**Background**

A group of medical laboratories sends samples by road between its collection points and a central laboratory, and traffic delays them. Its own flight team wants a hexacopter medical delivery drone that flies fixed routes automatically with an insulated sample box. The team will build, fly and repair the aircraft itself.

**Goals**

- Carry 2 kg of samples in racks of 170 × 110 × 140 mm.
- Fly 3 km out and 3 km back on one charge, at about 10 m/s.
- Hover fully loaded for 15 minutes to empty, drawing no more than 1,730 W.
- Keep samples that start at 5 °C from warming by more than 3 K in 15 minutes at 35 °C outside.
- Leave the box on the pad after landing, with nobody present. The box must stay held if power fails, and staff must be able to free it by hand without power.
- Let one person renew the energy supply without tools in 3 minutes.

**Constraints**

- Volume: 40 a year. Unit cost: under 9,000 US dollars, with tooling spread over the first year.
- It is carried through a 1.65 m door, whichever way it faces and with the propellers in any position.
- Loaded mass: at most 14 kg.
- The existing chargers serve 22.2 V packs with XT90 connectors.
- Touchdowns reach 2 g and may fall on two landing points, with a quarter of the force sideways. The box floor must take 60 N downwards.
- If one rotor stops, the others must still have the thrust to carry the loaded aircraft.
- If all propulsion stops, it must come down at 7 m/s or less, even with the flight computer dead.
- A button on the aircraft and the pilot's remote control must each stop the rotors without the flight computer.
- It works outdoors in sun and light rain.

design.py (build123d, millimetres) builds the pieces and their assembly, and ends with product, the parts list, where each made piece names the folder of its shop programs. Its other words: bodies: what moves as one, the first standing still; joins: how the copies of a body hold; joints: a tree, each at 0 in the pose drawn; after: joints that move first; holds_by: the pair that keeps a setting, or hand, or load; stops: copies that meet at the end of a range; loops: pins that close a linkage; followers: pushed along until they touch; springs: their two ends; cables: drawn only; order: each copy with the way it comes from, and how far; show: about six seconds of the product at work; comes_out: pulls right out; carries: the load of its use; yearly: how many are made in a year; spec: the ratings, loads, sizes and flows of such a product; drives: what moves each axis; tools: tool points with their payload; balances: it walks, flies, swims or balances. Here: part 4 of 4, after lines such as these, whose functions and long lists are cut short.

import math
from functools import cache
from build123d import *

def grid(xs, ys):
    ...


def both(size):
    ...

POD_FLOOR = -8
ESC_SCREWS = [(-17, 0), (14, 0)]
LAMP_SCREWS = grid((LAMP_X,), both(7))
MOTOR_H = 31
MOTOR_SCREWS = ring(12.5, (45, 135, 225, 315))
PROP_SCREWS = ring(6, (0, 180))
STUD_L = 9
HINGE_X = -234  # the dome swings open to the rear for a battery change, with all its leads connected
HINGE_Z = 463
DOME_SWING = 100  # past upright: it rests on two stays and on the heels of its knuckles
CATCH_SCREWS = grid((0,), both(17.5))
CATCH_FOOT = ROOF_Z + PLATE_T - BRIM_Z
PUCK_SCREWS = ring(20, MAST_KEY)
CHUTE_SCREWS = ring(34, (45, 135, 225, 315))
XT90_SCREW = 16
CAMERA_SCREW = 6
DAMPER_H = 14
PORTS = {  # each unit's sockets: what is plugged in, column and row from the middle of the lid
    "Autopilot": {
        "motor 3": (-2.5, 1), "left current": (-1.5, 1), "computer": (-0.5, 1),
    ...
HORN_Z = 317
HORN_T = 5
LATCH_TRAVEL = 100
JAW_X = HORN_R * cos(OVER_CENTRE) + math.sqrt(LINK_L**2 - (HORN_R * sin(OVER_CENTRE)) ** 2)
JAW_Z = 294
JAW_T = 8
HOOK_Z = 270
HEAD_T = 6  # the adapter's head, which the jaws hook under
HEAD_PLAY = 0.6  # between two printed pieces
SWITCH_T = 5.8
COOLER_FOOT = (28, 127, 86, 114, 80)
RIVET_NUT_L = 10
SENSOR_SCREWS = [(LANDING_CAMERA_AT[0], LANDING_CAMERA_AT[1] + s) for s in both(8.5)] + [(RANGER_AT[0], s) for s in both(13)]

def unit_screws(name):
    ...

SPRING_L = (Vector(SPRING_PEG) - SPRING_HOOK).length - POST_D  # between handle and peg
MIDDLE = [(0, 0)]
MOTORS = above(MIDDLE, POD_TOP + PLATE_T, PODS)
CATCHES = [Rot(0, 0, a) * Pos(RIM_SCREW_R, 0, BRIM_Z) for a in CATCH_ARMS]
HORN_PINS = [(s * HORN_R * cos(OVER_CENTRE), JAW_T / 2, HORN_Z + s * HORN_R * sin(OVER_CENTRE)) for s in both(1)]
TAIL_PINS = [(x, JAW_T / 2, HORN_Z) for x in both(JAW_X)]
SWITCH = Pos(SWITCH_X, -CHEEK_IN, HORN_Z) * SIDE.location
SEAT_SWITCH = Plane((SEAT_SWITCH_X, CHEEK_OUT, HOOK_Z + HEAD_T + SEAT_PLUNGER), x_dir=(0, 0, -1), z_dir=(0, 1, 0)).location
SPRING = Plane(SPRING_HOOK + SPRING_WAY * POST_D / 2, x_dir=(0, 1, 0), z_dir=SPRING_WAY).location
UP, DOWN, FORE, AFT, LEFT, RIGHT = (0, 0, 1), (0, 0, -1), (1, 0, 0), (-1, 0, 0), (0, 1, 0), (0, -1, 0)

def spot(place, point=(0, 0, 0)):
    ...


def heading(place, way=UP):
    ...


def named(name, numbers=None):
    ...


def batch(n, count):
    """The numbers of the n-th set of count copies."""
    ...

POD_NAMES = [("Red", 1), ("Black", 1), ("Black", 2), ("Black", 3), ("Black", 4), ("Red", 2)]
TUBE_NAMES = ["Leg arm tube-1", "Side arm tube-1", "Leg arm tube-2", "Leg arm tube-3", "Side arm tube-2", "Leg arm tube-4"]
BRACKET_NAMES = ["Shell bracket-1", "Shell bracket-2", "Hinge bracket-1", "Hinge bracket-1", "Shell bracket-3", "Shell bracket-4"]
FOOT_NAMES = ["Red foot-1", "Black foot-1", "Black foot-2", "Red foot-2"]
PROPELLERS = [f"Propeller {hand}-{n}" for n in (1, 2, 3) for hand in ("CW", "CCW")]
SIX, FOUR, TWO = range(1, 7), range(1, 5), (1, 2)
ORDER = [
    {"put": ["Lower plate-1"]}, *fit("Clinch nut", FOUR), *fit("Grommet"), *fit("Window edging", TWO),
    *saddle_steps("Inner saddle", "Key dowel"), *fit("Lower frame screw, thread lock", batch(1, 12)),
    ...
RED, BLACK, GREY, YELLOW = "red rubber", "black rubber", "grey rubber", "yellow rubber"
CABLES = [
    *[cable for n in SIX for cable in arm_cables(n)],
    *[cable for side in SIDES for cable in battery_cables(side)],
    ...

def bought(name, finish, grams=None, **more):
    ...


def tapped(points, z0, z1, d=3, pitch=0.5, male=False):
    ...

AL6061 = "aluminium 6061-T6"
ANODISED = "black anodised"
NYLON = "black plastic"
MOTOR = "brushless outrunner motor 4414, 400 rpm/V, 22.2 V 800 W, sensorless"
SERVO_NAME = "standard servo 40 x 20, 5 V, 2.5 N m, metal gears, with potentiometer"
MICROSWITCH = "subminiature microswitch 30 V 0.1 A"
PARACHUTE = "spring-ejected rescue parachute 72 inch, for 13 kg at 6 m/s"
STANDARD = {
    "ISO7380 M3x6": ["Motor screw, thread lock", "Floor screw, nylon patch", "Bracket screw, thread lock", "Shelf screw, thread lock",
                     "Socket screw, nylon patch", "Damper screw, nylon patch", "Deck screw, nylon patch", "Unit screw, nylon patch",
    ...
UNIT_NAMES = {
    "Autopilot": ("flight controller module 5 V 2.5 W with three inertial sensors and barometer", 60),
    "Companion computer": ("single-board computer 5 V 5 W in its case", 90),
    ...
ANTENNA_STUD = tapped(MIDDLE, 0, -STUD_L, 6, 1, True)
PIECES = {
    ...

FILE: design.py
    "Lid foam": bought("two-part polyurethane foaming resin, 45 g", "#e8dcb0 foam", 45, material="foam"),
    "Motor base": bought(MOTOR, ANODISED, 26, material=AL6061, threads=tapped(MOTOR_SCREWS, 0, 5)),
    "Motor stator": bought(MOTOR, "copper", 98),
    "Motor bearing": bought(MOTOR, "steel", 2.5),
    "Motor rotor": bought(MOTOR, ANODISED, 62, material=AL6061, threads=tapped(PROP_SCREWS, MOTOR_H, 24)),
    "Propeller CW": bought("carbon propeller 17 x 7 CW", NYLON, 30, material="carbon fibre"),
    "Propeller CCW": bought("carbon propeller 17 x 7 CCW", NYLON, 30, material="carbon fibre"),
    "Speed controller": bought("brushless speed controller 6S 50 A in aluminium case", "aluminium", 45, material=AL6061,
                               threads=tapped(ESC_SCREWS, POD_FLOOR, POD_FLOOR - 5)),
    "Phase plug": bought("MR60 cable plug, 3 poles, 45 A", "yellow plastic", 4, material="PA6"),
    "Position lamp": bought("LED position lamp 25 V 0.5 W", "#d8dade plastic", 6, material="PC", threads=tapped(LAMP_SCREWS, 0, -5)),
    "Strobe": bought("LED strobe 5 V 0.5 W with M8 stud", "#ead9cc plastic", 10, material="PC",
                     threads=tapped(MIDDLE, 0, -STUD_L, 8, 1.25, True)),
    "Strobe washer": bought("EPDM rubber washer 8 x 14 x 2", BLACK, material="rubber EPDM"),
    "Landing camera": bought("USB camera 5 V 0.7 W", NYLON, 12, material="ABS", threads=tapped(SENSOR_SCREWS[:2], 0, 5, 2, 0.4)),
    "Rangefinder": bought("infrared rangefinder 5 V 0.4 W", NYLON, 8, material="ABS", threads=tapped(SENSOR_SCREWS[2:], 0, 5, 2, 0.4)),
    "Front camera": bought("pilot's camera 22 x 22, 5 V 0.7 W", NYLON, 14, material="ABS",
                           threads=tapped(grid(both(CAMERA_SCREW), (0,)), 0, 5)),
    "Satellite receiver": bought("GNSS receiver with antenna and compass, 5 V 0.5 W", NYLON, 40, material="ASA",
                                 threads=tapped(PUCK_SCREWS, 0, 6)),
    "Whip antenna": bought("whip antenna 915 MHz with M6 stud", NYLON, 16, material="TPU", threads=ANTENNA_STUD),
    "Cellular antenna": bought("LTE stub antenna with M6 stud", "#e6d5da plastic", 14, material="ASA", threads=ANTENNA_STUD),
    "Control antenna": bought("stub antenna 2.4 GHz with M6 stud", NYLON, 12, material="ASA", threads=ANTENNA_STUD),
    "Parachute canister": bought(PARACHUTE, NYLON, 190, material="PA6", threads=tapped(CHUTE_SCREWS, 0, 8)),
    "Parachute canopy": bought(PARACHUTE, "orange fabric", 190, material="fabric"),
    "Parachute cap": bought(PARACHUTE, "yellow plastic", 15, material="PA6"),
    "Battery": bought("lithium polymer battery 6S 22.2 V 10 Ah with protection and thermistor", "#2b3f66 plastic", 1280),
    "Strap": bought("hook-and-loop strap 20 x 300", "red fabric", 5, material="fabric"),
    "Power socket": bought("XT90E panel socket, 90 A", "yellow plastic", 12, material="PA6",
                           threads=tapped(grid(both(XT90_SCREW), (0,)), 0, -5)),
    "Power plug": bought("XT90-S anti-spark cable plug, 90 A", "yellow plastic", 9, material="PA6"),
    "Arming button": bought("sealed latching push button switch 30 V 0.1 A with M8 bush", NYLON, 5, material="PBT-GF30",
                            threads=tapped(MIDDLE, 0, -7, 8, 1.25, True)),
    "Arm socket": bought("XT60PW board socket, 45 A", "yellow plastic", 4, material="PA6"),
    "Arm plug": bought("XT60 cable plug, 45 A", "yellow plastic", 4, material="PA6"),
    "Receiver regulator": bought("switching regulator module 5 V 0.5 A, for 8 to 36 V, surface-mounted", NYLON, 2, material="PBT-GF30"),
    "Signal plug": bought("JST-GH cable plug, 6 poles, 1 A", "white plastic", 0.3, material="PA6"),
    "Current sensor": bought("Hall current sensor 150 A, 5 V, self-adhesive", "blue plastic", 12, material="ABS"),
    **{name: bought("rubber grommet for a 14 mm hole in 2 mm sheet", BLACK, material="rubber") for name in ("Grommet", "Motor grommet")},
    "Window edging": bought("rubber edge trim for 2 mm sheet, 120 long", BLACK, material="rubber"),
    "Notch edging": bought("rubber edge trim for 2 mm sheet, 44 long", BLACK, material="rubber"),
    "Cable tie": bought("cable tie 2.5 x 100, weatherproof", NYLON, material="PA6"),
    **{name: bought("self-adhesive cable clip, 6 mm", NYLON, material="PA6") for name in ("Dome cable clip", "Frame cable clip")},
    "Catch stud": bought("quarter-turn fastener, 6 mm wing stud", "stainless steel", material="stainless steel 303"),
    "Catch wave washer": bought("light wave spring 6.4 x 12, free height 1.5, 25 N/mm", "stainless steel", 0.1,
                                material="stainless spring steel 301"),
    "Catch receptacle": bought("receptacle for a 6 mm quarter-turn fastener", ANODISED, material=AL6061,
                               threads=tapped(CATCH_SCREWS, CATCH_FOOT, CATCH_FOOT + 4)),
    "Eye bolt, thread lock": bought("collar eye bolt M4 x 16, A4-70", "stainless steel", material="stainless steel 304",
                                    threads=tapped(MIDDLE, 0, -16, 4, 0.7, True)),
    "Coax plug": bought("MCX coaxial cable plug", "brass", 1),
    "Round plug": bought("round push-on cable plug, 2 poles, 1 A", NYLON, 0.5, material="PA6"),
    "Damper": bought("silicone gel vibration mount 12 x 14, 2 N/mm, M3 both ends", BLACK, 3, material="rubber",
                     threads=tapped(MIDDLE, 0, 5) + tapped(MIDDLE, DAMPER_H, DAMPER_H - 5)),
    "Servo case": bought(SERVO_NAME, NYLON, 58),
    "Servo output": bought(SERVO_NAME, "steel", 4, threads=tapped(MIDDLE, JAW_T / 2 - 0.2, JAW_T / 2 - HORN_T - 2)),
    **{name: bought(MICROSWITCH, NYLON, 1) for name in ("Latch switch", "Seat switch")},
    **{name: bought(MICROSWITCH, "red plastic") for name in ("Switch plunger", "Seat plunger")},
    **{name: bought("shoulder screw 4 x 4, M3", "stainless steel", material="stainless steel 303", threads=tapped(MIDDLE, 0, -4.5, male=True))
       for name in ("Shoulder screw, thread lock", "Hinge screw, thread lock")},
    "Lid thumb screw": bought("knurled thumb screw, 20 mm head, M5 x 60", "stainless steel", material="stainless steel 303",
                              threads=tapped(MIDDLE, 0, -60, 5, 0.8, True)),
    **{name: bought(f"thin-head rivet nut M{d} x 10", "stainless steel", material="stainless steel 304",
                    threads=tapped(MIDDLE, 0.5, -RIVET_NUT_L, d, pitch))
       for name, d, pitch in (("Body rivet nut", 5, 0.8), ("Lid rivet nut", 4, 0.7))},
    **{name: bought(sold_as, "dark grey plastic", grams, threads=tapped(unit_screws(name), 0, -5))
       for name, (sold_as, grams) in UNIT_NAMES.items()},
    **{name: {"bought": size, **({"finish": "stainless steel"} if size.startswith(("ISO", "TAP", "DIN")) else {})}
       for size, names in STANDARD.items() for name in names},
}

JOINS = [
    *[[name, "Lower plate-1", "press"] for name in named("Clinch nut", FOUR)],
    *[[name, "Socket bracket-1", "press"] for name in named("Clinch nut", (5, 6))],
    *[[name, bracket, "glue"] for n, bracket in zip(SIX, BRACKET_NAMES) for name in named("Rim post", batch(n, 2))],
    *[[f"Arm dowel-{n}", f"Outer saddle-{n}", "press"] for n in SIX],
    *[[f"Key dowel-{n}", f"Inner saddle-{n}", "press"] for n in SIX],
    *[[f"Leg pin-{n}", f"Leg arm tube-{n}", "press"] for n in FOUR],
    *[[name, tube, "press"] for n, tube in zip(SIX, TUBE_NAMES) for name in named("Tube bung", batch(n, 2))],
    *[[f"Screw retainer-{n}", f"Lid thumb screw-{n}", "press"] for n in TWO],
    *[[f"Jaw bush-{n}", f"Jaw-{n}", "press"] for n in TWO],
    *[[name, f"Leg tube-{n}", "press"] for n, name in zip(FOUR, FOOT_NAMES)],
    *[[name, "Cooler lid-1", "press"] for name in named("Lid sleeve")],  # in flight they are shut in as well
    ["Sensor housing-1", "Leg tube-4", "clamp"], ["Antenna holder-1", "Side arm tube-2", "clamp"],
    # The knurled inserts are melted in with a hot iron
    *[[name, f"{colour} pod-{k}", "press"] for n, (colour, k) in zip(SIX, POD_NAMES) for name in named("Pod insert", batch(n, 8))],
    *[[name, f"Leg clamp-{n}", "press"] for n in FOUR for name in named("Leg insert", batch(n, 4))],
    *[[name, "Sensor housing-1", "press"] for name in named("Housing insert")],
    *[[name, "Latch housing-1", "press"] for name in named("Latch insert")],
    *[[name, "Hinge leaf-1", "press"] for name in named("Leaf insert")],
    *[[name, f"Antenna mast-{n}", "press"] for n in TWO for name in named("Mast insert", batch(n, 3))],
    # Plugs hold by their sprung contacts or their own latch, and come off by hand
    *[[f"Power plug-{n}", f"Power socket-{n}", "press"] for n in TWO],
    *[[f"Arm plug-{n}", f"Arm socket-{n}", "press"] for n in SIX],
    *[[f"Phase plug-{n}", f"Speed controller-{n}", "press"] for n in SIX],
    *[[plug, f"{name}-1", "press"] for plug, name in zip(named("Signal plug"), [name for name in PORTS for _ in PORTS[name]])],
    *[[plug, name, "press"] for plug, name in zip(named("Coax plug"), ["Whip antenna-1", "Cellular antenna-1"])],
    *[[plug, name, "press"] for plug, name in zip(named("Round plug"), [*named("Strobe"), "Arming button-1"])],
    # The straps close with hook and loop
    *[[f"Strap-{n}", f"Battery-{2 - n % 2}", "tie"] for n in FOUR],
    *[[name, "Leg tube-4", "tie"] for name in named("Cable tie")],
    *[[name, "Cooler body-1", "crimp"] for name in named("Body rivet nut")],
    *[[name, "Cooler lid-1", "crimp"] for name in named("Lid rivet nut")],
    *[[f"Arm socket-{n}", "Distribution board-1", "solder"] for n in SIX],
    ["Receiver regulator-1", "Distribution board-1", "solder"],
    *[[name, "Lower plate-1", "glue"] for name in named("Current sensor")],
    ["Notch edging-1", "Upper plate-1", "glue"], ["Dome seal-1", "Parachute canister-1", "glue"],
    *[[name, "Dome-1", "glue"] for name in named("Dome cable clip")],
    *[[name, "Hinge bracket-1", "glue"] for name in named("Frame cable clip")],
    *[[name, "Latch housing-1", "glue"] for name in named("Seat pad")],
    *[[name, "Battery tray-1", "glue"] for name in named("Tray pad")],
    *[[name, "Bowl-1", "glue"] for name in named("Rim gasket")],
]
ON_DOME = ("Leaf insert", "Hinge screw, thread lock", "Leaf screw", "Leaf washer", "Leaf lock nut", "Catch wave washer", "Dome cable clip",
           "Satellite receiver", "Receiver screw, nylon patch", "Mast insert", "Mast washer", "Mast screw, nylon patch", "Coax plug")
ENDS = ("front", "rear")
SPIN = [-1, 1] * 3  # rotor 1 turns clockwise, seen from above


def rotors_at(degrees):
    return {f"rotor {n}": way * degrees for n, way in zip(SIX, SPIN)}


product = {
    "name": "Hexacopter medical delivery drone",
    "yearly": 40,
    "pieces": PIECES,
    "bodies": {
        "frame": ["Lower plate-1"],
        **{f"rotor {n}": [f"Motor rotor-{n}", PROPELLERS[n - 1], f"Hub plate-{n}", *named("Hub screw, thread lock", batch(n, 2))]
           for n in SIX},
        "horn": ["Servo output-1", "Horn-1", "Horn washer-1", "Horn screw, thread lock-1", *named("Link washer", TWO),
                 *named("Shoulder screw, thread lock", TWO), "Release handle-1", "Handle screw, thread lock-1"],
        **{f"{end} link": [f"Link-{n}"] for n, end in zip(TWO, ENDS)},
        **{f"{end} jaw": [f"Jaw-{n}", f"Jaw bush-{n}", f"Link washer-{n + 2}", f"Shoulder screw, thread lock-{n + 2}"]
           for n, end in zip(TWO, ENDS)},
        "plunger": ["Switch plunger-1"],
        "seat plunger": ["Seat plunger-1"],
        "dome": ["Dome-1", "Hinge leaf-1", *named("Antenna mast", TWO), "Whip antenna-1", "Cellular antenna-1",
                 *named("Antenna wave washer", TWO), *named("Antenna nut", TWO), *[copy for name in ON_DOME for copy in named(name)]],
        **{f"catch {n}": [f"Catch stud-{n}", f"Catch clip-{n}"] for n in TWO},
        "cooler": ["Box adapter-1", "Cooler body-1", "Cooler foam-1", "Cooler lid-1", "Lid foam-1", *named("Body rivet nut"),
                   *named("Lid rivet nut"), *named("Adapter screw, nylon patch"), *named("Lid sleeve"), *named("Lid wave washer"),
                   *named("Lid thumb screw"), *named("Screw retainer")],
    },
    "joins": JOINS,
    "joints": [
        *[{"name": f"rotor {n}", "type": "hinge", "on": "frame", "moves": f"rotor {n}", "at": spot(motor, (0, 0, 12)),
           "axis": heading(motor)} for n, motor in zip(SIX, MOTORS)],
        {"name": "latch", "type": "hinge", "on": "frame", "moves": "horn", "at": [0, 0, HORN_Z], "axis": LEFT, "range": [0, LATCH_TRAVEL]},
        *[{"name": f"{end} link", "type": "hinge", "on": "horn", "moves": f"{end} link", "at": pin, "axis": LEFT}
          for end, pin in zip(ENDS, HORN_PINS)],
        *[{"name": f"{end} jaw", "type": "hinge", "on": "frame", "moves": f"{end} jaw", "at": [x, 0, JAW_Z], "axis": LEFT}
          for end, x in zip(ENDS, both(JAW_X))],
        {"name": "shut switch", "type": "slide", "on": "frame", "moves": "plunger", "at": spot(SWITCH, (5, 0, SWITCH_T / 2)), "axis": FORE,
         "range": [-0.3, 0.7]},
        {"name": "seat switch", "type": "slide", "on": "frame", "moves": "seat plunger", "at": spot(SEAT_SWITCH, (5, 0, SWITCH_T / 2)),
         "axis": DOWN, "range": [-0.4, 1.3]},
        {"name": "dome", "type": "hinge", "on": "frame", "moves": "dome", "at": [HINGE_X, 0, HINGE_Z], "axis": RIGHT, "range": [0, DOME_SWING],
         "after": {f"catch {n}": 90 for n in TWO}, "holds_by": "hand"},
        *[{"name": f"catch {n}", "type": "hinge", "on": "dome", "moves": f"catch {n}", "at": spot(catch), "axis": UP,
           "holds_by": [f"Catch wave washer-{n}", f"Catch stud-{n}"]} for n, catch in zip(TWO, CATCHES)],
        {"name": "release", "type": "slide", "on": "frame", "moves": "cooler", "at": [0, 0, HOOK_Z], "axis": DOWN,
         "range": [0, COOLER_FOOT[0]],
         "after": {"latch": LATCH_TRAVEL}, "comes_out": True, "holds_by": "load"},
    ],
    "stops": [{"joint": "latch", "at": 0, "between": ["Horn-1", "Latch housing-1"]},
              {"joint": "dome", "at": 0, "between": ["Dome-1", "Rim post-2"]},
              {"joint": "dome", "at": DOME_SWING, "between": ["Hinge leaf-1", "Hinge bracket-1"]}],
    "followers": [{"joint": "shut switch", "between": ["Switch plunger-1", "Jaw-2"], "toward": 1},
                  {"joint": "seat switch", "between": ["Seat plunger-1", "Box adapter-1"], "toward": 1}],
    "springs": [{"copy": "Latch spring-1", "from": ["horn", spot(SPRING)], "to": ["frame", spot(SPRING, (0, 0, SPRING_L))]}],
    "loops": [{"between": [f"{end} link", f"{end} jaw"], "at": pin, "axis": LEFT} for end, pin in zip(ENDS, TAIL_PINS)],
    "drives": [
        *[{"joint": f"rotor {n}", "by": [f"Motor stator-{n}", f"Motor rotor-{n}"], "rated": 0.6, "peak": 0.95, "speed": 6600 * 6}
          for n in SIX],
        {"joint": "latch", "by": ["Servo case-1", "Servo output-1"], "rated": 0.8, "peak": 2.5, "speed": 300},
    ],
    "tools": [{"on": "Latch housing-1", "at": [0, 0, HOOK_Z + HEAD_T + HEAD_PLAY], "payload_kg": 2}],
    "balances": True,
    "carries": [{"on": ["Cooler body-1"], "newtons": 20}],
    "cables": CABLES,
    "order": ORDER,
    "show": [
        {"light": True, "seconds": 0.3},
        {"move": rotors_at(1800), "seconds": 3, "steady": True},
        {"move": {**rotors_at(2160), "latch": LATCH_TRAVEL}, "seconds": 1},
        {"move": {"release": COOLER_FOOT[0]}, "seconds": 0.6},
        {"move": rotors_at(3240), "seconds": 1.6, "steady": True},
    ],
    "spec": {"grams": 9000 + 1200, "volts": 22.2, "watts": 1730, "run_hours": 0.25, "use": "outdoor", "rpm": 4800,
             "loads": [{"on": "Cooler body-1", "newtons": 60, "way": DOWN}]},
}
